**Remote-controlled demolition machine, one-tonne class**

**Who needs it and why**
- Demolition and refurbishment firms break out concrete floors and walls inside buildings. People with hand breakers are slow there, and stand in dust, vibration and falling debris.
- They need a machine that does this work while its operator stands clear.

**Business**
- 150 machines a year.
- Mid-priced: sturdy and repairable, without luxury.

**Getting there**
- Passes a 900 mm doorway and thresholds of 50 mm.
- No higher than 1.4 m when folded, for vans and low cellars.
- No more than 1,200 kg ready to work, for ordinary floors and lifts.
- Drives at 2 km/h or more, and stays put on a 20° slope with the supply off.

**Working**
- The breaker's tip reaches at least 3.5 m from the machine's turning axis, in every direction from one set-up.
- It carries 35 kg at that tip, on top of the breaker, at full reach on a level floor without tipping.
- One person can change the tool on site with hand tools.

**Must mate with**
- The customers' hydraulic breaker: 91 kg, 250 J, 35 l/min, held by four M16 bolts on a 260 x 104 mm pattern, with its tip 825 mm from its flange.
- Site supply: 400 V three-phase, through a 32 A IEC 60309 plug. Rated power is 11 kW.

**Safety**
- The operator can stand 7 m away.
- One emergency stop is with the operator and one on the machine. A single electrical fault must not defeat them.

**Environment**
- Concrete dust, spray water, falling rubble and constant hammering.
- Exhaust gas is not acceptable indoors.

# The design

**What the brief asks of the structure**

The worst case is the arm straight out sideways, with the breaker on it and 35 kg at its tip. A 900 mm door limits the machine to a width that can't balance this. Most decisions follow from that conflict. Heights below count from the floor with the outriggers down; the tracks then hang 34 mm clear.

**1. One electric motor, and oil for everything**

The breaker needs 35 l/min of oil anyway, so electric actuators would add a second power system. A 28 cm³ pump at 1,450 rpm gives 40 l/min. At 165 bar that is 40/60 × 16.5 = 11 kW, the whole rating, so the pump has a power limiter. A nine-section proportional valve feeds arm, breaker, outriggers, tracks and slew.

**2. An arm of three links**

- The shoulder lies 350 mm ahead of the slew axis, and the tip 985 mm beyond the tool's pivot. Two links would have to span 3,500 − 350 − 985 = 2,165 mm.
- Two equal links of 1,083 mm lose: parked upright over the shoulder, which is 486 mm above the floor on the tracks, the first stands 1.57 m high. An unequal pair of 860 and 1,305 mm just passes under 1.4 m. But bent by 110° at the elbow, about what a cylinder gives, it still holds the tool's pivot 1.3 m from the shoulder, too far out for work close to the machine.
- Links of 675, 1,196 and 800 mm fold to a height of about 1.21 m on the tracks, with the tool's pivot less than 1 m from the shoulder. With the first at 30° and the rest level, the tip reaches 350 + 675 cos 30° + 1,196 + 800 + 985 = 3,916 mm.

**3. The elbow's cylinder stands on the deck**

It is 505 mm long closed and has 355 mm of stroke. Open, at 860 mm, it is longer than the first link that would otherwise carry it. On the deck it also roughly keeps the second link's attitude as the first swings.

Estimated masses beyond the elbow are 50 kg for the second link, 45 kg for the third and 120 kg for tool and linkage.

| Axis, full reach | Needed | Available at 165 bar |
|---|---|---|
| Elbow | (50 × 0.6 + 45 × 1.6 + 120 × 2.45 + 35 × 2.98) × 9.81 = 4.9 kNm | 51.4 kN × 0.154 m = 7.9 kNm |
| Shoulder | about 4.4 kNm, after the elbow cylinder's share | 41.5 kN × 0.178 m = 7.4 kNm |
| Wrist | (45 × 0.4 + 120 × 1.25 + 35 × 1.79) × 9.81 = 2.3 kNm | 32.4 kN × 0.160 m = 5.2 kNm |

The tool's tilt needs about 0.9 kNm and has at least 1.25 kNm. The second link is a 100 x 100 x 6 tube of S355. Even the elbow's peak of 12.7 kNm on its 64 cm³ section modulus makes only 200 MPa. That is the static load; fatigue where lugs and cheeks are welded to the tube has to be worked out before release.

**4. Outriggers, and heavy things at the back**

- At full reach with the breaker, the centre of mass lies an estimated 463 mm from the slew axis. The rated load moves it to (1,087 × 463 + 35 × 3,916)/1,122 = 571 mm. The tracks end at 390 mm, so they can't carry this case.
- Telescoping track frames would put sliding joints into the drive's load path. Four folding legs load their joints mainly at work. Their soles end 630 mm out sideways and 690 mm lengthwise.
- Motor and pump lie behind the slew axis. Two 25 mm plates in the tail add 54 kg. With these alone the centre of mass would lie at 490 mm and the machine would tip sideways at 1,060 × (630 − 490)/(3,916 − 630) = 45 kg; another 30 mm outward would use up the margin over 35 kg.
- So a third plate, 27 kg, is welded to the outside of the rear panel, 588 mm behind the axis. It draws the centre of mass in to (1,060 × 490 − 27 × 588)/1,087 = 463 mm. Its lower edge lies 5 mm above the folded feet. A window in all three plates is the cooler's air duct.
- On an even floor a leg carries up to 70% of the weight: 1,122 × 9.81 × 0.70 × 0.24 m = 1.8 kNm. Its 60 mm cylinder gives 46.7 kN × 0.048 m = 2.2 kNm, and a counterbalance valve holds it.

**5. Slewing all round**

A cylinder with a rack on the 400 mm ring would need π × 0.4 m = 1.26 m of stroke for a full turn, so an orbital motor drives a toothed ball ring at 100:17. On a floor 3° out of level it needs (1,087 × 0.463 + 35 × 3.92) × 9.81 × sin 3° = 0.33 kNm; it is rated 1.6 kNm. The brake holds 400 × 100/17 = 2.35 kNm. A swivel with a slip ring takes oil and current to the undercarriage.

**6. A narrow undercarriage**

Rubber tracks 130 mm wide make 780 mm overall; the folded feet make it 790 mm. On a 20° slope each sprocket holds 1,087 × 9.81 × sin 20°/2 × 0.115 m = 0.21 kNm. Each drive gives 0.6 kNm, and its spring-applied brake 0.75 kNm. At 58 rpm, ten teeth of 72 mm pitch make 2.5 km/h.

**7. Joints meant for hammering**

The arm's main pivots have 40 mm pins in bronze bushes, its others 30 mm pins. Nearly all of them are locked in their forks by a slit cone at each end, so that they neither turn nor hammer there. The hitch picks the tool up by a bar, and one 30 mm pin locks it. That pin runs through a hollow pin that keeps the push link on when the tool is off.

**8. Hoses, cables and the stop circuit**

- Six hoses climb the first link's far side in one wrapped bundle. The elbow's two loop beside the tower, where the first link can't nip them.
- Supply and control cables hang from an arm at the rear. From there the control cable is 10 m long.
- Each stop button opens two channels. Their relays, in series, cut the valve coils and the contactor; a welded contactor blocks the restart.

**How the pieces are made**

- **Chassis, deck, links, legs:** mainly laser-cut S355, welded. At 150 a year, castings would need patterns for every link. Plates therefore stay flat or simply bent, and the links' paired plates are held on a mandrel for welding.
- **Ring seats:** cut from thick plate and faced after welding, to 21 mm and a 4 mm spigot that centres the ring.
- **Hood and cabinet:** bent DC01 sheet, 3 and 2 mm.
- **Pins, bosses, wheels:** turned; the pins are ground too.
- **Control box tray:** sintered nylon, which needs no mould.
- **Bought:** motor, pump, valves, cylinders, track drives, tracks, slew ring, swivel, switchgear, hoses.

**Order of assembly**

1. Weld and machine chassis, deck, links and legs.
2. Fit idlers, rollers and drives; lever the tracks on over slack idlers.
3. Pin in the legs; fit selector block, swivel and ring.
4. Lower the deck; fit slew drive and skirt.
5. Pin on the first two links. Build the third with its linkage and breaker on a trestle, then pin it on.
6. Fit cooler, power pack, tank and valves, then hoses, cabinet, hood and control box.

For service, the hood lifts off after four screws and two lamp plugs, the tank has a cleaning hatch, and the ring's teeth are greased through two screwed ports on each skirt half.

**Check against the brief**

- Doorway 900 mm: met, 790 mm.
- Threshold 50 mm: to be tested. Belly and beams clear a level floor by 56 mm, but the beams overhang the tracks and may touch as the machine tips over the sill. The centre of mass when driving decides that and must be calculated; if they touch, the beams must sit higher. The arm must be lifted, because the breaker's hoses hang lower.
- Height 1.4 m: met, about 1.21 m.
- Mass 1,200 kg: to be weighed. The budget is 1,087 kg, but the drawn pieces alone add up to about 1,120 kg. With some 45 kg of oil, hoses and cables the machine would weigh 1,165 kg, and a leg would need 2.0 of its 2.2 kNm.
- Speed 2 km/h: met, 2.5 km/h. Slope: met on brake torque; grip to be tested.
- Reach 3.5 m all round: met, 3.9 m.
- 35 kg at the tip: to be tested. By calculation the machine tips sideways at 1,087 × (630 − 463)/(3,916 − 630) = 55 kg; a centre of mass 60 mm further out would use up that margin. It must first be recalculated from the drawn pieces, oil and hoses.
- Tool change by one person: to be tested.
- Breaker and supply: met; 40 l/min for the 35 needed, four M16 bolts on 260 x 104 mm, 11 kW, about 22 A through the 32 A plug.
- Operator at 7 m: met behind the machine; 10 m of cable, less about 2 m down to the floor and up to the operator, leave 8 m.
- Stops after a single fault: two channels are provided; to be tested.
- Hammering: not shown; it hangs on the fatigue of the links' welds.
- Dust, water and rubble: to be tested. No exhaust: met.
- Mid-priced: not costed.

**Weak spots still open**

- The low, rigid beams leave an approach angle of only 9° (56 mm over 351 mm), so the machine needs long ramps to get from a level floor onto a 20° slope. The beams' ends must be raised or cut back, unless the buyer agrees to ramps; he must be asked.
- Both cables hang from the deck. Repeated turns one way wind them round the machine. One carries 400 V, so a turn counter must stop the slew drive half a turn either way from straight ahead; work across the rear then needs a swing back. This need is missed: where the counter meets the ring, how it keeps its count with the power off, and its input on the controller, whose connectors are full, have to be worked out.
- Lowering the shoulder with the elbow on its stops forces the elbow's cylinder over its relief valve, at 65 kN. The stops, their welds and the pins still need a strength calculation for this.
- There are no joint sensors; the operator steers by eye. With the legs up, full reach tips the machine (463 mm against the tracks' 390 mm), so switches on legs and arm must block slewing and reaching out until all four legs stand, and lifting a leg until the arm is back in. This need is missed too: the switches' places and inputs, and what stays free for driving, have to be worked out. The slip ring's five ways all serve the leg valves, so the leg switches need a sixth.

The model below still lacks the turn counter and the switches on legs and arm. I won't release it without both.

design.py (build123d, millimetres) builds the pieces and their assembly, and ends with product, the parts list, where each made piece names the folder of its shop programs. Its other words: bodies: what moves as one, the first standing still; joins: how the copies of a body hold; joints: a tree, each at 0 in the pose drawn; stops: copies that meet at the end of a range; loops: pins that close a linkage; couples: gears, screws, belts and cables; cables: drawn only; order: each copy with the way it comes from, and how far; show: about six seconds of the product at work; yearly: how many are made in a year; spec: the ratings, loads, sizes and flows of such a product; drives: what moves each axis; tools: tool points with their payload; harnesses: wires and cables with their ends, holds and runs, cut to length. Part 1 of 5:

FILE: design.py
"""Remote-controlled electro-hydraulic demolition robot of the one-tonne class, parked on its outriggers. The front is -x."""

import math
from collections import namedtuple

from build123d import *


def cos(degrees):
    return math.cos(math.radians(degrees))


def sin(degrees):
    return math.sin(math.radians(degrees))


def circle_of(count, diameter, start=0, centre=(0, 0)):
    """Evenly spaced points on a bolt circle."""
    turns = [start + 360 * k / count for k in range(count)]
    return [(centre[0] + diameter / 2 * cos(a), centre[1] + diameter / 2 * sin(a)) for a in turns]


SIDES = (-1, 1)
BEND_RADIUS = {1.5: 2, 2: 2.5, 3: 4, 4: 5, 5: 6, 6: 10, 15: 16}  # inside, by thickness
PIN_PLAY, PIN_PROUD, LEAD_IN, NIPPLE_THREAD = 0.05, 0.3, 1, 6
CLINCH_HOLE = {4: 5.4, 6: 8.7}
BUSH_PRESS, LEG_BUSH_PRESS, BUSH_PLAY = 0.08, 0.07, 0.16  # a bush's bore closes by about its interference
PIN_PRESS, EYE_BUSHES, SPOT_FACE = 0.03, {30: (34, 30), 25: (28, 45)}, 2  # outside and length of a bush in a cylinder's eye, by its pin

# ---- Chassis
CHASSIS_X, CHASSIS_Y, CHASSIS_T, BELLY_Z, BELLY_T = 555, 190, 10, 90, 6
TABLE_Z, TABLE_T, TABLE_R, WELL_X, WELL_T = 341, 12, 282, 195, 8
TABLE_TOP = TABLE_Z + TABLE_T
HORN_X, HORN_Z, NOTCH_Z, RIB_CAP_W, RIB_CAP_T, RIB_CAP_END, TOE_H = 362, 385, 325, 60, 6, 640, (16, 4)
SKIRT_Z, SKIRT_H, SKIRT_T, SKIRT_SLOT_W, SKIRT_BOSS_T = 335, 105, 3, 9, 8
SKIRT_ROW = TABLE_Z + TABLE_T / 2 - SKIRT_Z
SKIRT_SLOTS, SKIRT_SCREWS, SKIRT_PORTS = {55: 26, 67: 26, 90: 60, 113: 26, 125: 26}, (10, 61, 119, 170), [(angle, 50, 14) for angle in (28, 152)]  # by their angle round one half

# ---- Track units; heights count from the axles, widths from the middle of the track
TRACK_Y, AXLE_Z, WHEEL_X = 325, 176, 342
TRACK_W, TRACK_LINKS, TRACK_PITCH, TREAD_R, BAND_T, LUG_H, GUIDE_H = 130, 29, 72, 110, 18, 14, 20
SPROCKET_TEETH, SPROCKET_T, SPROCKET_TIP, HUB_D = 10, 20, 123, 134
SPROCKET_BOLTS, DRIVE_BOLTS, DRIVE_D = circle_of(8, 154), circle_of(6, 142), 110
DRIVE_PORT_X, DRIVE_PORT_DEPTH, DRIVE_TUBE, DRIVE_TUBE_WALL = 22, 205, 168, 4
FRAME_GAP, FRAME_T, FRAME_TOP, FRAME_BOTTOM, FRAME_END = 42, 8, 89, -43, 200
ROLLER_X, ROLLER_D, ROLLER_W, IDLER_W, IDLER_RIM = 135, 126, 80, 54, 22
ROLLER_Z = ROLLER_D / 2 - TREAD_R
BEARING_BORE, BEARING_D, BEARING_W, CONE_W, CUP_W = 20, 47, 15.25, 14, 12  # taper rollers 30204
LIP_D, WHEEL_SEAL_W, SEAL_SLEEVE_L, WHEEL_PLAY = 28, 7, 10, 2  # shaft seal DIN 3760
WHEEL_SEAT, AXLE_JOURNAL = BEARING_W + SEAL_SLEEVE_L - WHEEL_PLAY, CONE_W + SEAL_SLEEVE_L
FORK_GAP, FORK_T, FORK_LOW, FORK_HIGH, YOKE_X = 29, 12, -32, 32, -210
RAIL, RAIL_X, RAIL_L, ROOF_X, ROOF_Z, ROOF_T = 10, -393, 188, -215, 76, 6
RAIL_SCREWS = [(x, FORK_LOW - RAIL / 2) for x in (-385, -312, -239)]
RAIL_Z, TIE_X, TIE_SLOT, TIE_T = FORK_HIGH + 1.2, (-375, -156), (-198, 14), 12
FRAME_HOLES, FRAME_HOLE_D = [(-140, 62), (140, 62)], 24  # the front one lies over the tensioner's grease valve
TENSIONER_Z, ANCHOR_X, STUB_X, STUB_Z = 18, 40, (-250, 30), 30
GREASE_PORT, GREASE_BOSS, GREASE_THREAD = (FRAME_HOLES[0][1] - TENSIONER_Z, FRAME_HOLES[0][0] - YOKE_X), 12, 10
STUB_L = TRACK_Y - FRAME_GAP - FRAME_T - CHASSIS_Y - CHASSIS_T

# ---- Outriggers; a leg's points count outward and upward from its hinge
LEG_X, LEG_Y, LEG_Z, LEG_GAP, LEG_T, LEG_FOLD = 645, 320, 122, 25, 8, 105
BEAM_Y, BEAM_HIGH, BEAM_T, CHEEK_GAP, CHEEK_T, CHEEK_Y, BEAM_NOTCH = 378, 220, 8, 38, 10, 390, 236
BEAM_LOW = BELLY_Z + BELLY_T  # the cheeks end at the beam's floor, which is level with the belly and 56 clear of the ground on the tracks
BEAM_TOP, BEAM_OUT, LEG_W = BEAM_HIGH + BEAM_T, LEG_X + CHEEK_GAP + CHEEK_T, 2 * CHEEK_GAP - 2
LEG_EYE, LEG_RAM_BASE = (40, 48), (-288, 46)  # the cylinder's pins
LEG_BROW, LEG_KNEE, SHIN_ANGLE, SHIN_L, RIDGE, RIDGE_WALL, RIDGE_L = (100, 52), (163, 11), -42, 155, 35, 4, 115
LEG_PIN, LEG_BUSH, LEG_BOSS, PIN_FLANGE, PIN_FLANGE_T, PIN_KEEPER = 25, 30, 44, 56, 5, 21
EYE_PIN_HEAD = LEG_PIN + 0.04
HOSE_WINDOW, COVER_T, COVER_SCREWS = (125, 135), 3, [(-140, 117), (140, 117)]  # the window's upper corner
FOOT_Y, FOOT_L, FOOT_FLAT, FOOT_T, WING, WING_ANGLE, SOLE_T, SOLE_SCREWS = 560, 140, 92, 6, 48, 30, 15, [(29, -30), (29, 30)]

# ---- Slew ring and drive
SEAT_T, SPIGOT_H, SPIGOT_PLAY, LOWER_SEAT, UPPER_SEAT = 21, 4, 0.1, (290, 388), (200, 318)  # a seat's bore and outside
RING_Z, RING_H, DECK_Z, DECK_T = TABLE_TOP + SEAT_T, 45, 446, 12
DECK_TOP, RACE_TOP, RACE_NIPPLE, DECK_WASHER_T = DECK_Z + DECK_T, DECK_Z - SEAT_T - RING_Z, (-138, 32), 2.5
MODULE, RING_TEETH, PINION_TEETH, BACKLASH, PINION_Z, PINION_W, PINION_ANGLE = 4, 100, 17, 0.2, 385, 34, -72
BALL_CIRCLE, RING_BORE, OUTER_BOLTS, INNER_BOLTS = 320, 250, circle_of(16, 358, 11.25), circle_of(10, 284)
PINION_AT = circle_of(1, MODULE * (RING_TEETH + PINION_TEETH), PINION_ANGLE)[0]
SAE_A_PILOT, SAE_A_BOLTS, SLEW_FLANGE, SLEW_SHAFT, SLEW_KEY = 82.55, circle_of(2, 106.4, 90), 13, 25, 8
SWIVEL_D, SWIVEL_BOLTS, SPINDLE_D, SPINDLE_FLATS, TORQUE_BOLTS = 100, circle_of(4, 126, 45), 70, 60, circle_of(2, 110)
SWIVEL_PORTS, SWIVEL_LOW, SPINDLE_PORTS, SPINDLE_TOP, SLEW_PORT = circle_of(6, 62, 30), -164, circle_of(6, 42), 154, (18, 42, 70)
SWIVEL_LEANS = (0, 70, 15, -15, -70, 0)

# ---- Deck, hood and rear frame
NOSE_X, TAIL_X, DECK_Y, EDGE_END, EDGE_H, EDGE_T = -371, 575, 345, 292, 25, 10
FRONT_T, REAR_T, LASHING_AT, LASHING_Y, LASHING_D = 10, 4, (-437, 565), 250, 42
TOWER_END, JIG_HOLES = 90, [(-290, 580), (-90, 510)]
TAIL_T, TAIL_PLATES, TAIL_Y, TAIL_TOP, DECK_RIB_Y, DECK_RIB_H = 25, 2, 338, 814, 14, 44  # the counterweight and the ribs that carry it
TAIL_FACE = TAIL_X - REAR_T - TAIL_PLATES * TAIL_T
RING_KEY_HOLE = (-179, 0, 24)  # slewing brings each of the ring's screws under the hole
HOOD_T, HOOD_Y, HOOD_TOP_Y, HOOD_LOW, HOOD_CREASE, HOOD_TOP, HOOD_END = 3, 360, 295, 463, 820, 1018, 520
NOSE_TOP, CREASE_X, BROW_X, SLOT_Y, SLOT_END, SHELF_X = 668, -217, -62, 112, 125, 402
RUB_RAILS, RUB_RAIL_W, RUB_RAIL_T = ((-184, 785), (-254, 503)), 12, 4
METER_HOLE, SWITCH_WINDOW, BUTTON_WINDOW, WINDOW_R = (14, 899, 46), (156, 927, 86, 70), (311, 900, 86, 132), 28
HOOD_SCREWS, NOSE_SCREWS = [(470, -130), (470, 130)], [(-170, 635), (170, 635)]
GRIP, FRONT_GRIP, REAR_GRIP = (-45, 45, -16, 16, 12), (-335, 250), (462, 905)  # the hood's weight hangs between its front and rear grips
LAMP_Y, LAMP_W, LAMP_BACK, LAMP_FRONT, LAMP_TOP, LAMP_PIVOT = 235, 130, -208, -297, 1013, (-265, 930)
LAMP_SOCKET = (-215, 900)

# ---- Power pack and hydraulics
MOTOR_X, MOTOR_Y, MOUNT_H, MOTOR_H, BELL_L = 240, -40, 30, 132, 130
MOTOR_Z = DECK_TOP + MOUNT_H + MOTOR_H
MOTOR_FEET = [(x, z) for x in (-108, 108) for z in (-89, -267)]  # IEC 132 M
FF265_BOLTS, FF265_SPIGOT, SAE_B_BOLTS, SAE_B_PILOT = circle_of(4, 265, 45), 230, circle_of(2, 146), 101.6
MOTOR_GLAND, PUMP_INLET, PUMP_OUTLET, PUMP_DRAIN, PUMP_SIGNAL = (30, 209, -130), (0, -115, 100), (100, 0, 135), (-76, 26, 70), (-42, 88, 158)
MOUNTS = [(MOTOR_X + x, MOTOR_Y - z) for x, z in MOTOR_FEET]
TANK_X, TANK_Y, TANK_T, TANK_TOP, TANK_KNEE, TANK_BROW, RUNNER_H = (-358, 75), (SLOT_Y, 322), 4, 910, 655, -118, 15
TANK_LOW, RUNNER_X, RUNNER_BOLTS = DECK_TOP + RUNNER_H, (-280, 15), (100, 334)
FILTER_AT, FILTER_BOLTS, BREATHER_AT, SUCTION_AT, SOCKET_THREAD, SOCKET_H = (20, 243), circle_of(2, 90, 90), (-10, 150), (150, 530), 33, 23
FILTER_HOLE, FILTER_PAD_T, DRAIN_AT = 67, 12, (200, 750)
SUMP_AT, GLASS_AT, HATCH_AT, HATCH_BORE, HATCH_D, HATCH_BOLTS, HATCH_SEAL_T, HATCH_SQUEEZE = (-210, TANK_LOW + 25), (20, 790), (-130, 620), 130, 180, circle_of(8, 155), 2, 0.3
FILTER_PORT, ELBOW_PORT, OIL_SOCKET = (56, 0, 32), (-32, 0, 28), (36, 0, 23)
VALVE_AT, VALVE_SECTIONS, VALVE_PITCH, VALVE_BOLTS = (-170, -235), 9, 34, [(x, y) for x in (-167, 167) for y in (-60, 60)]
VALVE_TOP, WORK_PORT_Y, INLET_X, INLET_Y, SIGNAL_PORT = 136, 22, 167, 35, (-52, 95)
WORK_LEANS = {0: 90, 3: 30, 4: 45, 5: 55, 6: 60, 7: 70}  # the sections that have angle fittings, and the way that these lean
COOLER_Z, COOLER_CORE, COOLER_BOLTS = 640, (350, 296), [(y, z) for y in (-190, 190) for z in (-140, 140)]
COOLER_PORTS, COOLER_PORT_Z, FAN_SOCKET = [(-188, 60), (188, 112)], -72, (0, 58, -98)
GRILLE_SLOT, GRILLE_PITCH, GRILLE_COUNT = (112, 11), (119, 15), (3, 20)
MANIFOLD_X, MANIFOLD_BOLTS, MANIFOLD_W, MANIFOLD_H, MANIFOLD_PORT = -148, [(0, -65), (0, 65)], 70, 56, 20
MANIFOLD_L, MANIFOLD_INLET, MANIFOLD_OUTLETS, MANIFOLD_SOCKET = 110, (-22, 30), (-33, -11, 11, 33), (-19, 0)
WALL_Y, WALL_T, WALL_BOLTS = -103, 4, [(-335, -127), (-130, -127)]
WALL_WINDOW = [(x, z, 20) for x, z in ((-333, 592), (12, 592), (12, 765), (-125, 765), (-285, 708), (-333, 660))]  # for the hoses

# ---- Cabinet; points on its back and door are x, z
CABINET_X, CABINET_Z, CABINET_BACK, CABINET_FRONT, CABINET_T, GASKET_T = (-30, 420), (786, 1004), WALL_Y - WALL_T, -276, 2, 2
DOOR_Y = CABINET_FRONT - GASKET_T - CABINET_T
CABINET_BOLTS, CABINET_DRAIN = [(8, 814), (8, 976)], (100, -252)
POST_X, POST_T, POST_WEB, POST_Y, POST_WAIST, POST_SCREWS = (-3, 392), 5, 30, (-238, -110), -160, (-222, -130)
POST_BOLTS = [(x, y) for x in POST_X for y in POST_SCREWS]
DOOR_SCREWS, SEAL_W = [(x, z) for x in (-20, 123, 267, 410) for z in (797, 993)], 20
BOARD_AT, BOARD_SIZE, BOARD_T, STANDOFF_H = (96, 905), (190, 120), 1.6, 10
BOARD_HOLES = [(x, y) for x in (-90, 0, 90) for y in (-55, 55)]
DIN_X, DIN_Z, DIN_L, DIN_SCREWS = 292, 895, 196, (-70, 70)
DIN_UNITS = {"supply": (219, 50, 100, 104), "breaker": (272, 54, 84, 70), "contactor": (322, 45, 80, 88), "starter": (368, 45, 90, 100)}  # x, width, height, depth
BIG_GLANDS, SMALL_GLANDS = [(155, 816), (346, 812), (50, 816), (100, 816)], [(190, 983), (48, 983)]  # mains, motor, valves, accessories; control, outriggers
TWIN_D, GLAND_WAYS = 5.6, circle_of(4, 10, 45)  # the accessories' gland seals each of their cables in a hole of its own
METER_AT, SWITCH_AT, STOP_AT, BUTTONS_AT, PANEL_HOLE = (18, 893), (155, 912), (312, 861), [(312, 898), (312, 932)], 22.5
PILOT_LAMPS, PILOT_D = [(339, 870 + 23 * k) for k in range(4)], 8
SWITCH_Y, SWITCH_DEPTH, SWITCH_PLATE_T, BRACKET_T, SWITCH_SCREWS, BRACKET_SCREWS = -193, 62, 4, 3, circle_of(2, 36), [(137, -213), (173, -213)]
SHELF_HOLES, CLIP_H, GASKET_SQUEEZE = [(425, -45), (425, 45)], 5, 1
FLOOR_STUDS, DOOR_STUD, POST_STUD, TOOTHED_T, EARTH_NUT_H, LUG_T = [(290, -135), (225, -235), (380, -255)], (225, 815), (-150, 745), 0.7, 5.2, 1

# ---- Cable arm
CABLE_PIVOT, CABLE_ARM_L, CABLE_ARM_ANGLE, HANGER_L, HANGER_ANGLE, CABLE_ARM_W, CABLE_ARM_T = (465, 1046), 305, 167, 175, 250, 44, 3
PLUG_AT = (850, 0, 625)
PEG_AT, PEG_D, PEG_WALL, PEG_L = (622, 1027), 48, 4, 220
SLEEVE_D, SLEEVE_WALL = 16, 2.5

# ---- Control box
BOX_CORNER, BOX_ANGLE, BOX_L, BOX_W, BOX_H, BOX_T, TRAY_H = (263, -294), -47, 245, 210, 118, 2, 22
JOYSTICKS, BOX_STOP, BOX_BUTTONS = [(-80, -20), (80, -20)], (0, 60), [(0, 10), (0, -45), (-70, 65), (70, 65)]
BOX_SOCKET, BOW_Y, BOW_Z, BOW_W, BOW_OUT, BOW_D = (-68, 66), 35, 88, 100, 50, 8
TRAY_SCREWS, TRAY_SEAT, WASHER_T = [(x, y) for x in (-105, 105) for y in (-30, 80)], 18, 1.6
SOCKET_SCREWS = [(0, -29), (0, 29)]
CODER_SIZE, CODER_Z, CODER_HOLES = (100, 70), 12, [(x, y) for x in (-45, 45) for y in (-30, 30)]
BELT_X, PAD_W, WEBBING_W = 458, 84, 44

# ---- Arm; a link's points count along it from its own pivot, and across it; angles are elevations above level
SHOULDER, LIFT_BASE, ELBOW_BASE = (-350, 520), (-133, 620), (-488, 505)
ARM_1, ARM_2, ARM_3, ROCKER, PUSH_LINK = 675, 1196, 800, 259, 178
ARM_1_ANGLE, ARM_2_ANGLE, ARM_3_ANGLE, TOOL_ANGLE = 105, -5.7, -95.5, -187
TAIL_PIN, ELBOW_PIN, WRIST_BASE, HEEL_PIN, TILT_BASE = (731, 95), (239, -67), (501, -73), (128, -178), (-9, 147)
ROCKER_PIN, ROCKER_EYE, LINK_PIN, HITCH_JAW, HITCH_BAR, HITCH_BAR_ANGLE = (686, 3), (210, 52), (90, 127), (98, -56), (50, 54), 45
ELBOW_LOBE, TAIL_LOBE = 52, 34
ELBOW_STOPS = (-22, 92)
ARM_GAP, ARM_T, WEB_T, JAW_GAP, JAW_T, HOOK_GAP = 40, 8, 6, 50, 12, 80
ARM_HALF, JAW_HALF, HOOK_HALF = ARM_GAP + ARM_T, JAW_GAP + JAW_T, HOOK_GAP + JAW_T
TUBE, TUBE_WALL, TUBE_R, TUBE_LOW, TUBE_FROM, TUBE_TO = 100, 6, 9, -30, 110, 1110
ARM_1_WEB, ARM_3_WEB, ARM_3_WEBS = (45, 630), (45, 648), (-32, 24)
ARM_1_WEBS = ((-5, -3), (34, 0))  # place and slant; the front one lies back, clear of the elbow's cylinder at full reach
GUIDE, GUIDE_WALL, GUIDE_L, GUIDE_TAB, GUIDE_TAB_T, HOLDING_VALVE_W, HOLDING_VALVE_H, FITTING_L = 51, 3, 24, 40, 2, 52, 24, 14
CLAMP_PLATE_T, CLAMP_H, CLAMP_AXIS, CLAMP_BOLTS = 8, 39, 18, circle_of(2, 33, 90)
PAIR_H, PAIR_AXIS, PAIR_PITCH = 29, 13.5, 20
THIN, THICK, SUCTION = (12, 6), (20, 12), (35, 25)  # outside and bore of the hoses; the first two are ISO 11237 R17, 210 bar, whose least bend radii are 50 and 90
ANGLE_THREAD, ANGLE_RISE, ANGLE_LEG = 12, 14, 16  # a hose fitting of 45 degrees
Pivot = namedtuple("Pivot", "pin bush boss cap cone")
MAIN, SMALL, BUSH_L, THRUST_T, CAP_T = Pivot(40, 48, 64, 56, JAW_T), Pivot(30, 36, 50, 44, ARM_T), 32, 1.5, 6
FORK_PLAY, CONE_TAPER, CONE_TIP, CONE_PROUD, CONE_SLIT, PIN_SHORT = 0.3, 0.2, 0.8, 0.5, 2, 1  # expanding pins
HOOK_BORE, SLEEVE_SEAT = SMALL.pin + 0.2, MAIN.pin - 0.06
COUPLING_AT, COUPLING_ANGLE, COUPLING_Y, SADDLE_AT, SKID = (845, -48), -21, 84, (540, -22), (870, 1020)
SKID_W, SKID_BOLTS = 160, [(x, s * 71) for x in (900, 990) for s in SIDES]
COUPLING_ENDS, BREAKER_NIPPLE, TAIL_ANGLE, TAIL_L = (-42, 150), 100, 35, 45
ADAPTER_X, ADAPTER_T, ADAPTER_L, ADAPTER_W, BREAKER_AXIS, BREAKER_FLANGE = 140, 20, 300, 220, 27, 28
BREAKER_BOLTS = [(y, z) for y in (-130, 130) for z in (-52, 52)]
BREAKER_L, CHISEL_D, CHISEL_TIP, CHISEL_STROKE, RETAINER = 638, 50, 825, 25, (465, 485)
# The breaker's body: distance from its flange, back, belly, width, corner radius
BREAKER_ROWS = [(27, -106, 104, 150, 26), (80, -106, 98, 140, 30), (135, -106, 90, 138, 34), (190, -104, 83, 134, 36), (245, -82, 76, 118, 36),
                (300, -66, 69, 104, 34), (355, -60, 62, 98, 32), (405, -65, 58, 96, 26), (452, -76, 57, 96, 20), (500, -74, 56, 96, 18)]

# Cylinders: bore, barrel and rod diameters, closed length, stroke, pin, widths of both eyes, place of the holding valve, height of the rod guard, rod left out when closed,
# the way that the valve's two fittings point, and the angles of both eyes' grease nipples
Ram = namedtuple("Ram", "bore barrel rod closed stroke pin base_w eye_w port guard neck outlet nipples")
LIFT_RAM = Ram(65, 75, 32, 537, 340, 30, 99, 79, 72, 0, 62, (0, 0, 1), (90, 0))
ELBOW_RAM = Ram(63, 73, 35, 505, 355, 30, 99, 79, 140, 58, 15, (0, 0, 1), (180, -90))
WRIST_RAM = Ram(50, 62, 30, 505, 375, 30, 79, 79, 165, 0, 12, (0, 0, 1), (-90, -90))
TILT_RAM = Ram(50, 60, 30, 571, 312, 30, 79, 99, 290, 35, 51, (-1, 0, 0), (180, 0))
LEG_RAM = Ram(60, 70, 30, 231, 98, 25, 75, 49, 116, 0, 16, (-1, 0, 0), (-90, 90))
RELIEF_BAR = 210  # a cylinder that another one drives against a stop gives way at this pressure, through its valve's spool, which is open to the tank at rest
GUARD_T, GUARD_STEP, ROD_GUARD_W, ROD_GUARD_L, BARREL_SCREWS, ROD_SCREWS = 3, 7, 68, 460, (60, 90), [(-26, -14), (-26, 14)]
GUARD_PAD = (BARREL_SCREWS[0] - 14, BARREL_SCREWS[1] + 14, 12)  # from, to and half the width
GUARD_BACK, DOUBLER_L, DOUBLER_T = -36, 170, 6
SIDE_PORT, SIDE_REACH = (-4, -40, 24), {-1: 95, 1: 76}  # the elbow cylinder's fittings: height, lean and length, and how far each reaches past the tower


# ---- Places

def link(origin, elevation):
    """The frame of a link: X along it, Z along its pins."""
    return Plane((origin[0], 0, origin[1]), (-cos(elevation), 0, sin(elevation)), (0, 1, 0)).location


def spot(frame, *point):
    return tuple((frame * Pos(*point)).position)


def way(frame, *direction):
    return tuple(Vector(spot(frame, *direction)) - frame.position)


def flat(frame, point):
    return spot(frame, *point)[::2]


def elevation(a, b):
    return math.degrees(math.atan2(b[1] - a[1], a[0] - b[0]))


def between(a, b, roll=0):
    """The frames of a cylinder's barrel and rod."""
    return [link(pin, elevation(a, b)) * Rot(roll, 0, 0) for pin in (a, b)]


def seat(point, outward):
    return Plane(point, z_dir=outward).location


def lengthwise(y0, y1, x=0, z=0):
    """For an upright plate drawn in x and z that fills y0 to y1."""
    return Pos(x, max(y0, y1), z) * Plane.XZ.location


def crosswise(x0, x1, y=0, z=0):
    """For an upright plate drawn in y and z that fills x0 to x1."""
    return Pos(min(x0, x1), y, z) * Plane.YZ.location


def pair(frame, gap, thickness):
    """Two like plates, each a gap from the frame's middle."""
    return [frame * Pos(0, 0, -gap - thickness), frame * Pos(0, 0, gap)]


def both_ends(frame, half):
    """Two like round pieces that face outward."""
    return [frame * Pos(0, 0, -half) * Rot(180, 0, 0), frame * Pos(0, 0, half)]


def hood_y(z):
    """Half the hood's width at a height above its crease."""
    return HOOD_Y + (HOOD_TOP_Y - HOOD_Y) * (z - HOOD_CREASE) / (HOOD_TOP - HOOD_CREASE)


def brow_x(z):
    return CREASE_X + (BROW_X - CREASE_X) * (z - HOOD_CREASE) / (HOOD_TOP - HOOD_CREASE)


def nose_z(x):
    return NOSE_TOP + (HOOD_CREASE - NOSE_TOP) * (x - NOSE_X) / (CREASE_X - NOSE_X)


def hood_panel(x, z):
    """The outside of the hood's leaning near panel."""
    return Plane((x, -hood_y(z), z), (1, 0, 0), (0, HOOD_CREASE - HOOD_TOP, HOOD_Y - HOOD_TOP_Y))


FIRST = link(SHOULDER, ARM_1_ANGLE)
SECOND = link(flat(FIRST, (ARM_1, 0)), ARM_2_ANGLE)
THIRD = link(flat(SECOND, (ARM_2, 0)), ARM_3_ANGLE)
TOOL = link(flat(THIRD, (ARM_3, 0)), TOOL_ANGLE)
ROCKER_AT, LINK_AT = flat(THIRD, ROCKER_PIN), flat(TOOL, LINK_PIN)
LINK_SPAN = math.dist(ROCKER_AT, LINK_AT)
ROCK = link(ROCKER_AT, elevation(ROCKER_AT, LINK_AT) + math.degrees(math.acos((ROCKER**2 + LINK_SPAN**2 - PUSH_LINK**2) / (2 * ROCKER * LINK_SPAN))))
PUSH = between(flat(ROCK, (ROCKER, 0)), LINK_AT)
LIFT, ELBOW = between(LIFT_BASE, flat(FIRST, TAIL_PIN), 180), between(ELBOW_BASE, flat(SECOND, ELBOW_PIN), 180)
WRIST, TILT = between(flat(SECOND, WRIST_BASE), flat(THIRD, HEEL_PIN)), between(flat(THIRD, TILT_BASE), flat(ROCK, ROCKER_EYE))
BREAKER = TOOL * Pos(ADAPTER_X + ADAPTER_T, BREAKER_AXIS)
COUPLING = SECOND * Pos(*COUPLING_AT) * Rot(0, 0, COUPLING_ANGLE)
TRACKS = [Pos(0, s * TRACK_Y, AXLE_Z) * Plane.XZ.location for s in SIDES]
DRIVES = [Plane((WHEEL_X, s * TRACK_Y, AXLE_Z), (1, 0, 0), (0, s, 0)).location for s in SIDES]
CORNERS = [(sx, sy) for sx in SIDES for sy in SIDES]
LEGS = [Plane((sx * LEG_X, sy * LEG_Y, LEG_Z), (0, sy, 0), (sy, 0, 0)).location for sx, sy in CORNERS]
LEG_RAM_TILT = Rot(0, 0, math.degrees(math.atan2(LEG_EYE[1] - LEG_RAM_BASE[1], LEG_EYE[0] - LEG_RAM_BASE[0])))
MOTOR = Pos(MOTOR_X, MOTOR_Y, MOTOR_Z) * Plane.XZ.location
CABLE_ARM = link(CABLE_PIVOT, CABLE_ARM_ANGLE)
HANGER = link(flat(CABLE_ARM, (CABLE_ARM_L, 0)), HANGER_ANGLE)
BOX = Pos(*BOX_CORNER, HOOD_TOP) * Rot(0, 0, BOX_ANGLE) * Pos(-BOX_L / 2, BOX_W / 2)


# ---- Features that many pieces share

def outline(corners, plane=Plane.XY):
    """A sketch through corners: (x, y) is sharp, (x, y, r) rounded, ((x, y), r) a lobe round that centre."""
    rounds = [(Vector(c[0]), c[1]) if isinstance(c[0], tuple) else (Vector(c[0], c[1]), 0) for c in corners]
    spans = list(zip(rounds, rounds[1:] + rounds[:1]))
    turn = -1 if sum(a.cross(b).Z for (a, _), (b, _) in spans) < -1e-6 else 1
    normals = [math.degrees(math.atan2((b - a).Y, (b - a).X) - turn * math.acos((ra - rb) / (b - a).length)) for (a, ra), (b, rb) in spans]
    with BuildSketch(plane) as sketch:
        with BuildLine():
            for k, ((a, ra), (b, rb)) in enumerate(spans):
                out = Vector(cos(normals[k]), sin(normals[k]))
                if ra:
                    sweep = turn * (turn * (normals[k] - normals[k - 1]) % 360)
                    ThreePointArc(*[a + Vector(cos(normals[k] - sweep * f), sin(normals[k] - sweep * f)) * ra for f in (1, 0.5, 0)])
                Line(a + out * ra, b + out * rb)
        make_face()
        for x, y, radius in (c for c in corners if len(c) == 3):
            fillet(sketch.vertices().sort_by_distance((x, y, 0))[0], radius)
    return sketch.sketch


def oblong(x0, x1, y0, y1, radius=0):
    return [(x, y, radius) if radius else (x, y) for x, y in ((x0, y0), (x1, y0), (x1, y1), (x0, y1))]


def mirrored(corners):
    """Corners on the right, followed by their images on the left."""
    return corners + [((-c[0][0], c[0][1]), c[1]) if isinstance(c[0], tuple) else (-c[0], *c[1:]) for c in corners[::-1]]


def sized(points, diameter, centre=(0, 0)):
    return [(centre[0] + x, centre[1] + y, diameter) for x, y in points]


def prism(corners, start, end, plane=Plane.XY, mode=Mode.ADD):
    extrude(outline(corners, plane.offset(start)), end - start, dir=plane.z_dir, mode=mode)


def block(x0, x1, y0, y1, z0, z1, radius=0, mode=Mode.ADD):
    prism(oblong(x0, x1, y0, y1, radius), z0, z1, mode=mode)


def studs(circles, start, end, plane=Plane.XY, mode=Mode.ADD):
    """Round bosses (x, y, diameter) from start to end along the plane's normal."""
    with BuildSketch(plane.offset(start)) as sketch:
        for x, y, diameter in circles:
            with Locations((x, y)):
                Circle(diameter / 2)
    extrude(sketch.sketch, end - start, dir=plane.z_dir, mode=mode)


def holes(circles, start, end, plane=Plane.XY):
    studs(circles, start, end, plane, Mode.SUBTRACT)


def hexagon(flats, start, end, plane=Plane.XY, centre=(0, 0), mode=Mode.ADD):
    prism(circle_of(6, flats / cos(30), centre=centre), start, end, plane, mode)


def spun(profile, mode=Mode.ADD):
    """Revolves (radius, z) about Z."""
    revolve(outline(profile, Plane.XZ), Axis.Z, mode=mode)


def fold(rows, thickness, plane=Plane.XY):
    """Bent sheet. A row (u, v, low, high) is a point of its section and the sheet's extent along the bends there; the metal lies left of the way."""
    inner, points = BEND_RADIUS[thickness], [Vector(r[0], r[1]) for r in rows]
    panels = []
    for k in range(1, len(rows)):
        step = points[k] - points[k - 1]
        if panels and (step.length < 1e-6 or panels[-1][0].cross(step.normalized()).length < 1e-6):
            panels[-1][1].append(k)
        else:
            panels.append((step.normalized(), [k - 1, k]))
    angles = [0] + [math.atan2(a.cross(b).Z, a.dot(b)) for (a, _), (b, _) in zip(panels, panels[1:])] + [0]
    setbacks = [(inner + thickness * (a > 0)) * math.tan(abs(a) / 2) for a in angles]
    for n, (along, members) in enumerate(panels):
        start, left = points[members[0]], Vector(-along.Y, along.X)
        runs = [(points[k] - start).length for k in members]
        runs[0], runs[-1] = setbacks[n], runs[-1] - setbacks[n + 1]
        face = Plane(plane.from_local_coords(start), plane.z_dir, plane.from_local_coords(left) - plane.origin)
        edge = [(rows[k][2], s) for k, s in zip(members, runs)] + [(rows[k][3], s) for k, s in zip(members, runs)][::-1]
        prism(list(dict.fromkeys(edge)), 0, thickness, face)
        if angle := math.degrees(angles[n + 1]):
            low, high = rows[members[-1]][2:]
            end = Plane(face.from_local_coords((0, runs[-1])), face.x_dir, -face.y_dir)
            centre = end.from_local_coords((0, inner + thickness if angle > 0 else -inner))
            revolve(outline(oblong(low, high, 0, thickness), end), Axis(centre, plane.z_dir * math.copysign(1, angle)), abs(angle))


def plate(corners, thickness, drilled=(), windows=()):
    """A flat plate with round holes (x, y, diameter) and windows."""
    with BuildPart() as piece:
        prism(corners, 0, thickness)
        if drilled:
            holes(drilled, 0, thickness)
        for window in windows:
            prism(window, 0, thickness, mode=Mode.SUBTRACT)
    return piece.part


def ring(outside, bore, length, lead_in=0):
    """A sleeve or washer that stands on z = 0."""
    with BuildPart() as piece:
        studs([(0, 0, outside)], 0, length)
        holes([(0, 0, bore)], 0, length)
        if lead_in:
            chamfer(piece.edges().filter_by(GeomType.CIRCLE).group_by(SortBy.RADIUS)[0], lead_in)
    return piece.part


def greased_boss(outside, bore, length):
    with BuildPart() as boss:
        add(ring(outside, bore, length, LEAD_IN))
        holes([(0, length / 2, NIPPLE_THREAD)], -outside, 0, Plane.YZ)
    return boss.part


def box_tube(width, height, wall, radius, length):
    with BuildPart() as tube:
        with BuildSketch():
            RectangleRounded(width, height, radius)
            RectangleRounded(width - 2 * wall, height - 2 * wall, radius - wall, mode=Mode.SUBTRACT)
        extrude(amount=length)
    return tube.part


def gear(teeth):
    """Involute spur teeth of 20 degrees, the first on +X."""
    pitch = MODULE * teeth / 2
    base, root, tip = pitch * cos(20), pitch - 1.25 * MODULE, pitch + MODULE
    involute = lambda r: math.tan(math.acos(base / r)) - math.acos(base / r)
    half = lambda r: math.degrees((math.pi * MODULE / 2 - BACKLASH) / (2 * pitch) + involute(pitch) - involute(max(r, base)))
    at = lambda r, k, side: (r * cos(360 * k / teeth + side * half(r)), r * sin(360 * k / teeth + side * half(r)))
    foot = max(base, root)
    with BuildSketch() as sketch:
        with BuildLine():
            edges = []
            for k in range(teeth):
                for side in SIDES:
                    edges.append(Edge.make_three_point_arc(*[at(r, k, side) for r in (foot, (foot + tip) / 2, tip)]))
                    if root < base:
                        edges.append(Edge.make_line(at(root, k, side), at(base, k, side)))
                edges += [Edge.make_line(at(tip, k, -1), at(tip, k, 1)), Edge.make_line(at(root, k, 1), at(root, k + 1, -1))]
            add(edges)
        make_face()
        if root < base:
            fillet([v for v in sketch.vertices() if Vector(v).length < root + 0.01], MODULE / 2)
    return sketch.sketch


def angle_mouth(frame=Location()):
    """Where the hose leaves an angle fitting that stands on this frame and leans toward its X."""
    return frame * Pos(0, 0, ANGLE_RISE) * Rot(0, 45, 0) * Pos(0, 0, ANGLE_LEG)


def leaning(point, outward, toward):
    return Plane(point, toward, outward).location


def angled(frame=Location(), flats=17):
    """The body of an angle fitting."""
    with Locations(frame * Pos(0, 0, ANGLE_RISE)):
        Sphere(flats / 2 - 1)
    hexagon(flats, 0, 6, Plane(frame))
    studs([(0, 0, flats - 4)], 0, ANGLE_RISE, Plane(frame))
    studs([(0, 0, flats - 5)], -ANGLE_LEG, 0, Plane(angle_mouth(frame)))
    hexagon(flats - 1, -8, 0, Plane(angle_mouth(frame)))


# ---- Chassis

def make_chassis_side():
    toe = [(CHASSIS_X, BEAM_TOP), (RIB_CAP_END, BEAM_TOP), (RIB_CAP_END, BEAM_TOP + TOE_H[1]), (CHASSIS_X, BEAM_TOP + TOE_H[0])]
    edge = mirrored([(CHASSIS_X, BELLY_Z), *toe, (HORN_X, HORN_Z), (312, HORN_Z, 12), (312, NOTCH_Z, 35), (WELL_X, NOTCH_Z, 6), (WELL_X, TABLE_Z)])
    return plate(edge, CHASSIS_T, [(WHEEL_X, AXLE_Z, DRIVE_D + 2), *sized(DRIVE_BOLTS, 17, (WHEEL_X, AXLE_Z))])  # key holes for the drive's screws


def make_chassis_end():
    return plate(oblong(-CHASSIS_Y, CHASSIS_Y, BELLY_Z + BELLY_T, TABLE_Z), WELL_T, windows=[oblong(-110, 110, 112, 270, 30)])


def make_belly_plate():
    return plate(oblong(-CHASSIS_X, CHASSIS_X, -CHASSIS_Y, CHASSIS_Y), BELLY_T, [(0, 0, 190), (-480, 0, 40), (480, 0, 40), *sized(MANIFOLD_BOLTS, 6, (MANIFOLD_X, 0))])  # hand hole and drains


def skirt_face(angle, height=SKIRT_ROW):
    """The outside of a half of the skirt."""
    return Plane((0, 0, height), (-sin(angle), cos(angle), 0), (cos(angle), sin(angle), 0)).offset(TABLE_R + SKIRT_T)


def make_ring_table():
    with BuildPart() as table:
        studs([(0, 0, 2 * TABLE_R)], 0, TABLE_T)
        holes([(0, 0, SWIVEL_D + 1), *sized(OUTER_BOLTS, 14), *sized(SWIVEL_BOLTS, 8)], 0, TABLE_T)
        holes(sized(circle_of(4, 240) + circle_of(4, 470), 40), 0, TABLE_T)  # water and grit fall out, inside the ring and beside its teeth
        for half in (0, 180):
            for angle, length in SKIRT_SLOTS.items():  # a drain behind each of the skirt's slots
                prism(oblong(-length / 2, length / 2, 0, TABLE_T), -18, 0, skirt_face(half + angle, 0), Mode.SUBTRACT)
            for angle in SKIRT_SCREWS:
                holes([(0, 0, 6)], -SKIRT_T - 12, 0, skirt_face(half + angle, TABLE_T / 2))
                holes([(0, 0, 5)], -SKIRT_T - 15, 0, skirt_face(half + angle, TABLE_T / 2))
    return table.part


def ring_seat(size, race, drilled):
    """A thick ring, faced after welding, whose spigot centres a race of the slew ring."""
    bore, outside = size
    with BuildPart() as piece:
        studs([(0, 0, outside)], 0, SEAT_T)
        studs([(0, 0, race - SPIGOT_PLAY)], SEAT_T, SEAT_T + SPIGOT_H)
        chamfer(piece.edges().sort_by(Axis.Z)[-1], 0.5)
        holes([(0, 0, bore), *drilled], 0, SEAT_T + SPIGOT_H)
    return piece.part


def make_lower_seat():
    return ring_seat(LOWER_SEAT, BALL_CIRCLE, sized(OUTER_BOLTS, 12))


def make_upper_seat():
    return ring_seat(UPPER_SEAT, RING_BORE, [*sized(INNER_BOLTS, 13.5), (RACE_NIPPLE[0], -RACE_NIPPLE[1], 5)])


def make_ring_skirt():
    with BuildPart() as skirt:
        revolve(outline(oblong(TABLE_R, TABLE_R + SKIRT_T, 0, SKIRT_H), Plane.XZ), Axis.Z, 180)
        for angle, length in SKIRT_SLOTS.items():
            with BuildSketch(skirt_face(angle)):
                SlotOverall(length, SKIRT_SLOT_W)
            extrude(amount=-2 * SKIRT_T, mode=Mode.SUBTRACT)
        for angle, height, diameter in [*SKIRT_PORTS, *[(angle, SKIRT_ROW, 7) for angle in SKIRT_SCREWS]]:
            holes([(0, 0, diameter)], -2 * SKIRT_T, 1, skirt_face(angle, height))
    return skirt.part


def make_skirt_boss():
    return ring(50, 12, SKIRT_BOSS_T)  # with its bolt out, a grease gun reaches the ring's teeth


def make_rib_cap():
    rows = [(HORN_X, HORN_Z, RIB_CAP_W / 2), (CHASSIS_X, BEAM_TOP + TOE_H[0], RIB_CAP_W / 2), (RIB_CAP_END, BEAM_TOP + TOE_H[1], CHASSIS_T)]
    with BuildPart() as cap:
        fold([(x, z, -half, half) for x, z, half in rows], RIB_CAP_T, Plane.XZ)
    return cap.part


# ---- Outriggers

def hose_window():
    return [(*HOSE_WINDOW, 15), (HOSE_WINDOW[0], BEAM_LOW)]


def make_beam_cheek():
    pins = [(s * y, z) for s in SIDES for y, z in ((LEG_Y, LEG_Z), (LEG_Y + LEG_RAM_BASE[0], LEG_Z + LEG_RAM_BASE[1]))]
    edge = mirrored([*hose_window(), (CHEEK_Y, BEAM_LOW, 20), (CHEEK_Y, 195, 10), (BEAM_Y, BEAM_HIGH)])
    return plate(edge, CHEEK_T, [*sized(pins, LEG_PIN), *sized(pins, 6, (0, PIN_KEEPER)), *sized(COVER_SCREWS, 6)])


def make_beam_back():
    return plate(mirrored([*hose_window(), (BEAM_Y, BEAM_LOW), (BEAM_Y, BEAM_HIGH)]), BEAM_T)


def make_beam_cover():
    half = COVER_SCREWS[1][0] + 12
    return plate(oblong(-half, half, BEAM_LOW - 3, HOSE_WINDOW[1] + 4, 6), COVER_T, sized(COVER_SCREWS, 6.6))  # behind it a spanner reaches the cylinders' hose nuts


def make_beam_top():
    fork = [(BEAM_Y, CHASSIS_X), (BEAM_Y, LEG_X - CHEEK_GAP), (BEAM_NOTCH, LEG_X - CHEEK_GAP, 4), (BEAM_NOTCH, LEG_X + CHEEK_GAP, 4), (BEAM_Y, LEG_X + CHEEK_GAP), (BEAM_Y, BEAM_OUT)]
    return plate(mirrored(fork), BEAM_T)  # open at both ends for the folded legs


def make_beam_floor():
    return plate(oblong(-BEAM_NOTCH, BEAM_NOTCH, CHASSIS_X, BEAM_OUT), BELLY_T, [(s * (LEG_Y + LEG_RAM_BASE[0]), LEG_X, 30) for s in SIDES])  # holes for water and the grease gun


def make_beam_cap():
    return plate(oblong(0, LEG_X - CHEEK_GAP - CHEEK_T - CHASSIS_X - BEAM_T, BEAM_LOW, BEAM_HIGH), BEAM_T)


def shin(along, out=0):
    """A point on the sloping back of a leg."""
    return spot(Pos(*LEG_KNEE) * Rot(0, 0, SHIN_ANGLE), along, out)[:2]


def make_leg_side():
    heel, toe = SOLE_T + FOOT_T - LEG_Z, shin(SHIN_L, 3)
    edge = [((0, 0), 30), (178, -68, 15), (178, heel), (toe[0], heel), toe, (*shin(0, 3), 40), (LEG_BROW[0], LEG_BROW[1] + 4, 20), (LEG_EYE, 27)]
    return plate(edge, LEG_T, [(0, 0, LEG_BOSS + 0.3), (*LEG_EYE, LEG_PIN)])


def make_leg_back():
    with BuildPart() as back:
        fold([(x, y, -LEG_GAP, LEG_GAP) for x, y in (shin(SHIN_L), LEG_KNEE, LEG_BROW)], 5)
    return back.part


def make_leg_ridge():
    return plate([(0, 0), (RIDGE, 0), (RIDGE, RIDGE_WALL), (RIDGE_WALL, RIDGE_WALL), (RIDGE_WALL, RIDGE), (0, RIDGE)], RIDGE_L)


def make_leg_belly():
    return plate(oblong(35, 178, -LEG_GAP, LEG_GAP), WEB_T)


def make_leg_boss():
    return greased_boss(LEG_BOSS, LEG_BUSH, LEG_W)


def make_leg_bush():
    outside, bore, length = (LEG_BUSH + LEG_BUSH_PRESS) / 2, (LEG_PIN + BUSH_PLAY) / 2, 25
    with BuildPart() as bush:
        spun([(bore + 0.5, 0), (outside, 0), (outside, 0.5 - length), (outside - 0.5, -length), (bore + 0.5, -length), (bore, 0.5 - length), (bore, -0.5)])
    return bush.part


def make_leg_pin():
    radius, length = (LEG_PIN - PIN_PLAY) / 2, 2 * (CHEEK_GAP + CHEEK_T)
    with BuildPart() as pin:
        spun([(0, -length), (radius - LEAD_IN, -length), (radius, LEAD_IN - length), (radius, 0), (PIN_FLANGE / 2, 0), (PIN_FLANGE / 2, PIN_FLANGE_T), (0, PIN_FLANGE_T)])
        holes([(PIN_KEEPER, 0, 6.6)], 0, PIN_FLANGE_T)
    return pin.part


def make_leg_eye_pin():
    """Only its head is pressed into a side of the leg. The rest is a journal for the rod's eye and slips into the other side; the beam's cheeks keep it in."""
    journal, head, half = (LEG_PIN - PIN_PLAY) / 2, EYE_PIN_HEAD / 2, LEG_W / 2
    with BuildPart() as pin:
        spun([(0, -half), (journal - LEAD_IN, -half), (journal, LEAD_IN - half), (journal, LEG_GAP - LEAD_IN), (head, LEG_GAP), (head, half - LEAD_IN), (head - LEAD_IN, half), (0, half)])
    return pin.part


def wing(side):
    """The underside of one of a foot's two upturned ends."""
    return Plane((side * FOOT_FLAT / 2, 0, 0), (side * cos(WING_ANGLE), 0, sin(WING_ANGLE)), (-side * sin(WING_ANGLE), 0, cos(WING_ANGLE)))


def dish(thickness, side):
    """The foot lies above the face that it shares with its sole, and the sole below."""
    rows = [(FOOT_FLAT / 2, 0, -FOOT_L / 2, FOOT_L / 2), (FOOT_FLAT / 2 + WING * cos(WING_ANGLE), WING * sin(WING_ANGLE), 26 - FOOT_L / 2, FOOT_L / 2 - 26)]
    with BuildPart() as piece:
        fold(mirrored(rows[::-1])[::-side], thickness, Plane.XZ)
        for s in SIDES:
            holes(sized(SOLE_SCREWS, 9), 0, side * thickness, wing(s))
    return piece.part


def make_foot():
    return dish(FOOT_T, 1)


def make_sole():
    return dish(SOLE_T, -1)


# ---- Track units

def frame_edge(rear):
    lobes = [c for x in (-ROLLER_X, ROLLER_X) for c in ((x - 34, FRAME_BOTTOM, 10), ((x, ROLLER_Z), 20), (x + 34, FRAME_BOTTOM, 10))]
    return [(-410, FRAME_TOP, 66), (-410, -10, 60), (-398, FRAME_BOTTOM, 6), *lobes, *rear]


def make_outer_frame():
    edge = frame_edge([(182, FRAME_BOTTOM, 4), (182, -8, 8), (FRAME_END, -4, 4), (FRAME_END, FRAME_TOP, 6)])
    return plate(edge, FRAME_T, [(s * ROLLER_X, ROLLER_Z, 11) for s in SIDES] + sized(FRAME_HOLES, FRAME_HOLE_D) + sized(RAIL_SCREWS, 5.5))


def make_inner_frame():
    edge = frame_edge([(220, FRAME_BOTTOM, 40), ((WHEEL_X, 0), 92), (FRAME_END, FRAME_TOP)])
    return plate(edge, FRAME_T, [(-ROLLER_X, ROLLER_Z, 11), (ROLLER_X, ROLLER_Z, 11), (WHEEL_X, 0, DRIVE_D + 0.5), *sized(DRIVE_BOLTS, 11, (WHEEL_X, 0)), *sized(RAIL_SCREWS, 5.5)])


def make_frame_roof():
    return plate(oblong(ROOF_X, FRAME_END - 6, -FRAME_GAP, FRAME_GAP), ROOF_T)


def make_frame_tie():
    """Its horns run on beside the idler as ribs of both frame plates, and carry the idler's side load."""
    (tip, back), (root, half) = TIE_X, TIE_SLOT
    return plate(both_halves([(back, FRAME_GAP), (tip, FRAME_GAP), (tip, FRAME_GAP - 14), (tip + 75, half), (root, half, half - 1)]), TIE_T)


def make_frame_stub():
    return box_tube(100, 80, TUBE_WALL, TUBE_R, STUB_L)


def make_drive_tube():
    return ring(DRIVE_TUBE, DRIVE_TUBE - 2 * DRIVE_TUBE_WALL, STUB_L)  # carries the drive's flange to the chassis

def make_fork_rail():
    return plate(oblong(0, RAIL_L, 0, RAIL), RAIL)


def make_keeper_rail():
    return plate(oblong(RAIL_X, RAIL_X + RAIL_L, FORK_LOW - RAIL, FORK_LOW), RAIL, sized(RAIL_SCREWS, 5))  # screwed on under the fork


def make_tensioner_anchor():
    return plate(oblong(-FRAME_GAP, FRAME_GAP, FORK_LOW, ROOF_Z), FORK_T, [(0, TENSIONER_Z, 13.5)])


def make_fork_plate():
    end = YOKE_X + WHEEL_X  # cut away below, so that the idler recoils 36 before the fork meets the front roller
    with BuildPart() as fork:
        prism([(-28, FORK_LOW, 3), (end - 28, FORK_LOW, 3), (end - 18, -8, 20), (end, 6, 3), (end, FORK_HIGH, 3), (-28, FORK_HIGH, 3)], -FORK_T, 0)
        with Locations((0, 0, 0)):
            CounterSinkHole(5.5, 11.2, counter_sink_angle=90)
    return fork.part


def make_far_fork_plate():
    return other_hand(make_fork_plate())


def make_fork_yoke():
    return plate(oblong(-FORK_GAP, FORK_GAP, 3, FORK_HIGH + 9), FORK_T, [(0, TENSIONER_Z, 13.5)])


def wheel_bore(width):
    """Half the bore of a wheel, from the middle outward: one seat takes a bearing's cup and its seal. The room between the bearings is packed with grease."""
    seat_r, half = (BEARING_D - 0.02) / 2, width / 2  # N7
    return [(20, half - WHEEL_SEAT), (seat_r, half - WHEEL_SEAT), (seat_r, half - 0.5), (seat_r + 0.5, half)]


def both_halves(profile):
    return profile + [(r, -z, *radius) for r, z, *radius in profile[::-1]]


def make_idler():
    rim = IDLER_RIM / 2
    with BuildPart() as idler:
        spun(both_halves(wheel_bore(IDLER_W) + [(34, IDLER_W / 2), (42, rim), (TREAD_R - 3, rim), (TREAD_R, rim - 3)]))
    return idler.part


def make_roller():
    radius, half = ROLLER_D / 2, ROLLER_W / 2
    with BuildPart() as roller:
        spun(both_halves(wheel_bore(ROLLER_W) + [(radius - 2, half), (radius, half - 2), (radius, 27), (38, 27)]))  # the waist clears the track's guides
    return roller.part


def axle(length):
    """Its screws clamp sleeves and cones to its collar, whose length sets the bearings' end play."""
    journal, shoulder = (BEARING_BORE + 0.01) / 2, length / 2 - AXLE_JOURNAL  # k5
    with BuildPart() as piece:
        spun(both_halves([(13, shoulder), (journal, shoulder), (journal, length / 2 - 0.5), (journal - 0.5, length / 2), (0, length / 2)]))
        for s in SIDES:
            holes([(0, 0, 10)], s * length / 2, s * (length / 2 - 20))
            holes([(0, 0, 8.5)], s * length / 2, s * (length / 2 - 24))
    return piece.part


def make_idler_axle():
    return axle(2 * FORK_GAP)


def make_roller_axle():
    return axle(2 * FRAME_GAP)


def make_bearing_inner():
    bore, front = BEARING_BORE / 2, BEARING_W - CONE_W
    with BuildPart() as cone:
        spun([(bore + 0.5, front), (18.85, front), (21.3, CUP_W), (20, CONE_W), (16.5, CONE_W), (16.5, BEARING_W), (bore + 0.5, BEARING_W), (bore, BEARING_W - 0.5), (bore, front + 0.5)])
    return cone.part


def make_bearing_outer():
    radius = BEARING_D / 2
    with BuildPart() as cup:
        spun([(18.65, 0), (radius - 0.5, 0), (radius, 0.5), (radius, CUP_W), (21.4, CUP_W)])
    return cup.part


def make_seal_sleeve():
    with BuildPart() as sleeve:  # the seal's hard running face
        add(ring(LIP_D, BEARING_BORE, SEAL_SLEEVE_L))
        chamfer(sleeve.edges().filter_by(GeomType.CIRCLE).group_by(SortBy.RADIUS)[-1], 0.8)
    return sleeve.part


def make_wheel_seal():
    lip, rim, back = LIP_D / 2, BEARING_D / 2, WHEEL_SEAL_W
    with BuildPart() as seal:  # a sealing lip, and a dust lip outside it, as fitted
        spun([(rim, 0), (rim, back), (lip, back), (lip, back - 0.6), (lip + 1, back - 2), (lip, 2.4), (lip, 1.8), (lip + 1, 1), (lip + 3, 1), (lip + 3, back - 2), (rim - 2, back - 2), (rim - 2, 0)])
    return seal.part


def make_sprocket():
    tooth = outline([(TREAD_R - 6, -17), (SPROCKET_TIP, -7, 5), (SPROCKET_TIP, 7, 5), (TREAD_R - 6, 17)])
    with BuildPart() as sprocket:
        with BuildSketch():
            Circle(TREAD_R)
            with PolarLocations(0, SPROCKET_TEETH):
                add(tooth)
        extrude(amount=SPROCKET_T)
        holes([(0, 0, HUB_D), *sized(SPROCKET_BOLTS, 9)], 0, SPROCKET_T)
    return sprocket.part


def track_station(run):
    """The frame on the track's inner face, X outward, so many links on from the back of the sprocket."""
    radius = TRACK_PITCH * SPROCKET_TEETH / (2 * math.pi)
    quarter = math.pi * radius / 2
    half_turns, s = divmod(run / TRACK_LINKS * (4 * quarter + 4 * WHEEL_X), 2 * quarter + 2 * WHEEL_X)
    straight = min(max(s - quarter, 0), 2 * WHEEL_X)
    return Rot(0, 0, 180 * half_turns) * Pos(WHEEL_X - straight, 0) * Rot(0, 0, math.degrees((s - straight) / radius)) * Pos(TREAD_R, 0)


def make_track():
    lug = plate([(BAND_T - 4, -20), (BAND_T + LUG_H, -9), (BAND_T + LUG_H, 9), (BAND_T - 4, 20)], TRACK_W / 2 - 13)
    bar = plate([(BAND_T - 4, -13), (BAND_T + LUG_H - 3, -8), (BAND_T + LUG_H - 3, 8), (BAND_T - 4, 13)], 52)
    guide = plate([(2, -15), (2, 15), (-GUIDE_H, 8), (-GUIDE_H, -8)], 12)
    pocket = plate(oblong(-4, BAND_T + 1, -19, 19), 24)
    with BuildPart() as track:
        with BuildSketch():
            SlotCenterToCenter(2 * WHEEL_X, 2 * (TREAD_R + BAND_T))
            SlotCenterToCenter(2 * WHEEL_X, 2 * TREAD_R, mode=Mode.SUBTRACT)
        extrude(amount=TRACK_W / 2, both=True)
        for shape, phase, z, mode in ((pocket, 0, -12, Mode.SUBTRACT), (lug, 0, 13, Mode.ADD), (lug, 0.5, -TRACK_W / 2, Mode.ADD), (bar, 0.5, -20, Mode.ADD),
                                      (guide, 0.5, 13, Mode.ADD), (guide, 0.5, -25, Mode.ADD)):
            with Locations([track_station(k + phase) * Pos(0, 0, z) for k in range(TRACK_LINKS)]):
                add(shape, mode=mode)
    return track.part


def drive_port(side):
    return leaning((side * DRIVE_PORT_X, 0, -DRIVE_PORT_DEPTH), (0, 0, -1), (-1, 0, 0))


def make_track_drive():
    radius = DRIVE_D / 2
    seam = [(radius, -102), (radius - 1, -101), (radius, -100)]  # between the motor and the parking brake
    with BuildPart() as drive:
        spun([(0, -DRIVE_PORT_DEPTH), (48, -DRIVE_PORT_DEPTH), (radius, 7 - DRIVE_PORT_DEPTH), *seam, (radius, -FRAME_GAP), (86, -FRAME_GAP), (86, -27), (45, -27), (45, 10), (52, 10), (52, 30), (0, 30)])
        holes(sized(DRIVE_BOLTS, 10), -FRAME_GAP, -27)
        for s in SIDES:
            angled(drive_port(s))
    return drive.part


def make_drive_hub():
    radius = (HUB_D - 0.1) / 2
    with BuildPart() as hub:
        spun([(45.05, -26.9), (86, -26.9), (86, -SPROCKET_T / 2), (radius, -SPROCKET_T / 2), (radius, 47), (radius - 4, 51), (54, 51), (52, 56), (47, 56), (46, 53), (0, 53),
              (0, 30.1), (52.05, 30.1), (52.05, 9.9), (45.05, 9.9)])
        holes(sized(SPROCKET_BOLTS, 8), -27, -SPROCKET_T / 2)
        hexagon(19, 53, 58)
        block(18, 38, -24, 24, 53, 55, 2)
        for plug in circle_of(3, 74, 0)[1:]:  # oil plugs
            studs([(*plug, 15)], 53, 56)
            hexagon(6, 53, 56, centre=plug, mode=Mode.SUBTRACT)
    return hub.part


def make_tensioner():
    """Grease pushes its rod out against the fork; let out, it slackens the track by the rod's 36. Behind the cylinder stands the recoil spring."""
    length, rod, body = ANCHOR_X - YOKE_X, 36, 106
    coils = [(r, body + z + 14 * k) for k in range(9) for r, z in ((17, 4), (24, 7), (24, 13), (17, 16))]
    height, along = GREASE_PORT
    with BuildPart() as tensioner:
        spun([(0, 0), (15, 0), (15, rod), (24, rod), (24, body), *coils, (24, length - 12), (24, length), (0, length)])
        block(-GREASE_BOSS, GREASE_BOSS, 0, height + 10, along - 11, along + 11)
        holes([(height, along, GREASE_THREAD)], -GREASE_BOSS, GREASE_BOSS, Plane.YZ)  # the valve goes in on the outer side, a plug on the inner
        holes([(0, along, 4)], -height, 0, Plane.XZ)
        holes([(0, 0, 12)], 0, 24)
        holes([(0, 0, 12)], length - 24, length)
    return tensioner.part


def make_grease_valve():
    with BuildPart() as valve:  # pumped, it tightens the track; undone a turn, it lets the grease out
        shank(GREASE_THREAD, 9)
        hexagon(14, 0, 20)
        spun([(0, 20), (3, 20), (2.2, 23), (3.25, 24.5), (2.2, 27), (0, 27)])
    return valve.part


def make_port_plug():
    with BuildPart() as plug:
        shank(GREASE_THREAD, 8)
        studs([(0, 0, 14)], 0, 3)
        hexagon(5, -2, 3, mode=Mode.SUBTRACT)
    return plug.part


# ---- Slew ring, swivel and slew drive

def make_outer_race():
    with BuildPart() as race:
        extrude(gear(RING_TEETH), RING_H, dir=(0, 0, 1))
        spun([(0, 0), (BALL_CIRCLE / 2, 0), (BALL_CIRCLE / 2, 14), (BALL_CIRCLE / 2 + 8, 22), (BALL_CIRCLE / 2, 30), (BALL_CIRCLE / 2, RING_H), (0, RING_H)], Mode.SUBTRACT)
        holes(sized(OUTER_BOLTS, 13.5), 0, RING_H)
        holes(sized(OUTER_BOLTS, 20), RING_H - 12, RING_H)
    return race.part


def make_inner_race():
    radius, top = BALL_CIRCLE / 2 - 0.1, RACE_TOP
    with BuildPart() as race:
        spun([(RING_BORE / 2, 6), (radius, 6), (radius, 14), (radius + 8, 22), (radius, 30), (radius, top), (RING_BORE / 2, top)])
        holes([*sized(INNER_BOLTS, 12), (*RACE_NIPPLE, 5)], top - 28, top)
    return race.part


def swivel_port(number):
    """Under the housing; the outriggers' two lean outward, the tracks' four to the rear."""
    return leaning((*SWIVEL_PORTS[number], SWIVEL_LOW + 16), (0, 0, -1), (cos(SWIVEL_LEANS[number]), sin(SWIVEL_LEANS[number]), 0))


def make_swivel():
    bottom = SWIVEL_LOW + 16
    with BuildPart() as housing:
        spun([(0, bottom), (SWIVEL_D / 2, bottom), (SWIVEL_D / 2, 0), (73, 0), (73, 10), (SWIVEL_D / 2, 10), (SWIVEL_D / 2, 52), (28, 52), (28, -118), (34, -118), (34, -133), (0, -133)])
        holes(sized(SWIVEL_BOLTS, 9), 0, 10)
        studs([(0, 0, 12)], SWIVEL_LOW, bottom)  # the slip ring's M12 socket
        for number in range(len(SWIVEL_PORTS)):
            angled(swivel_port(number))
    return housing.part
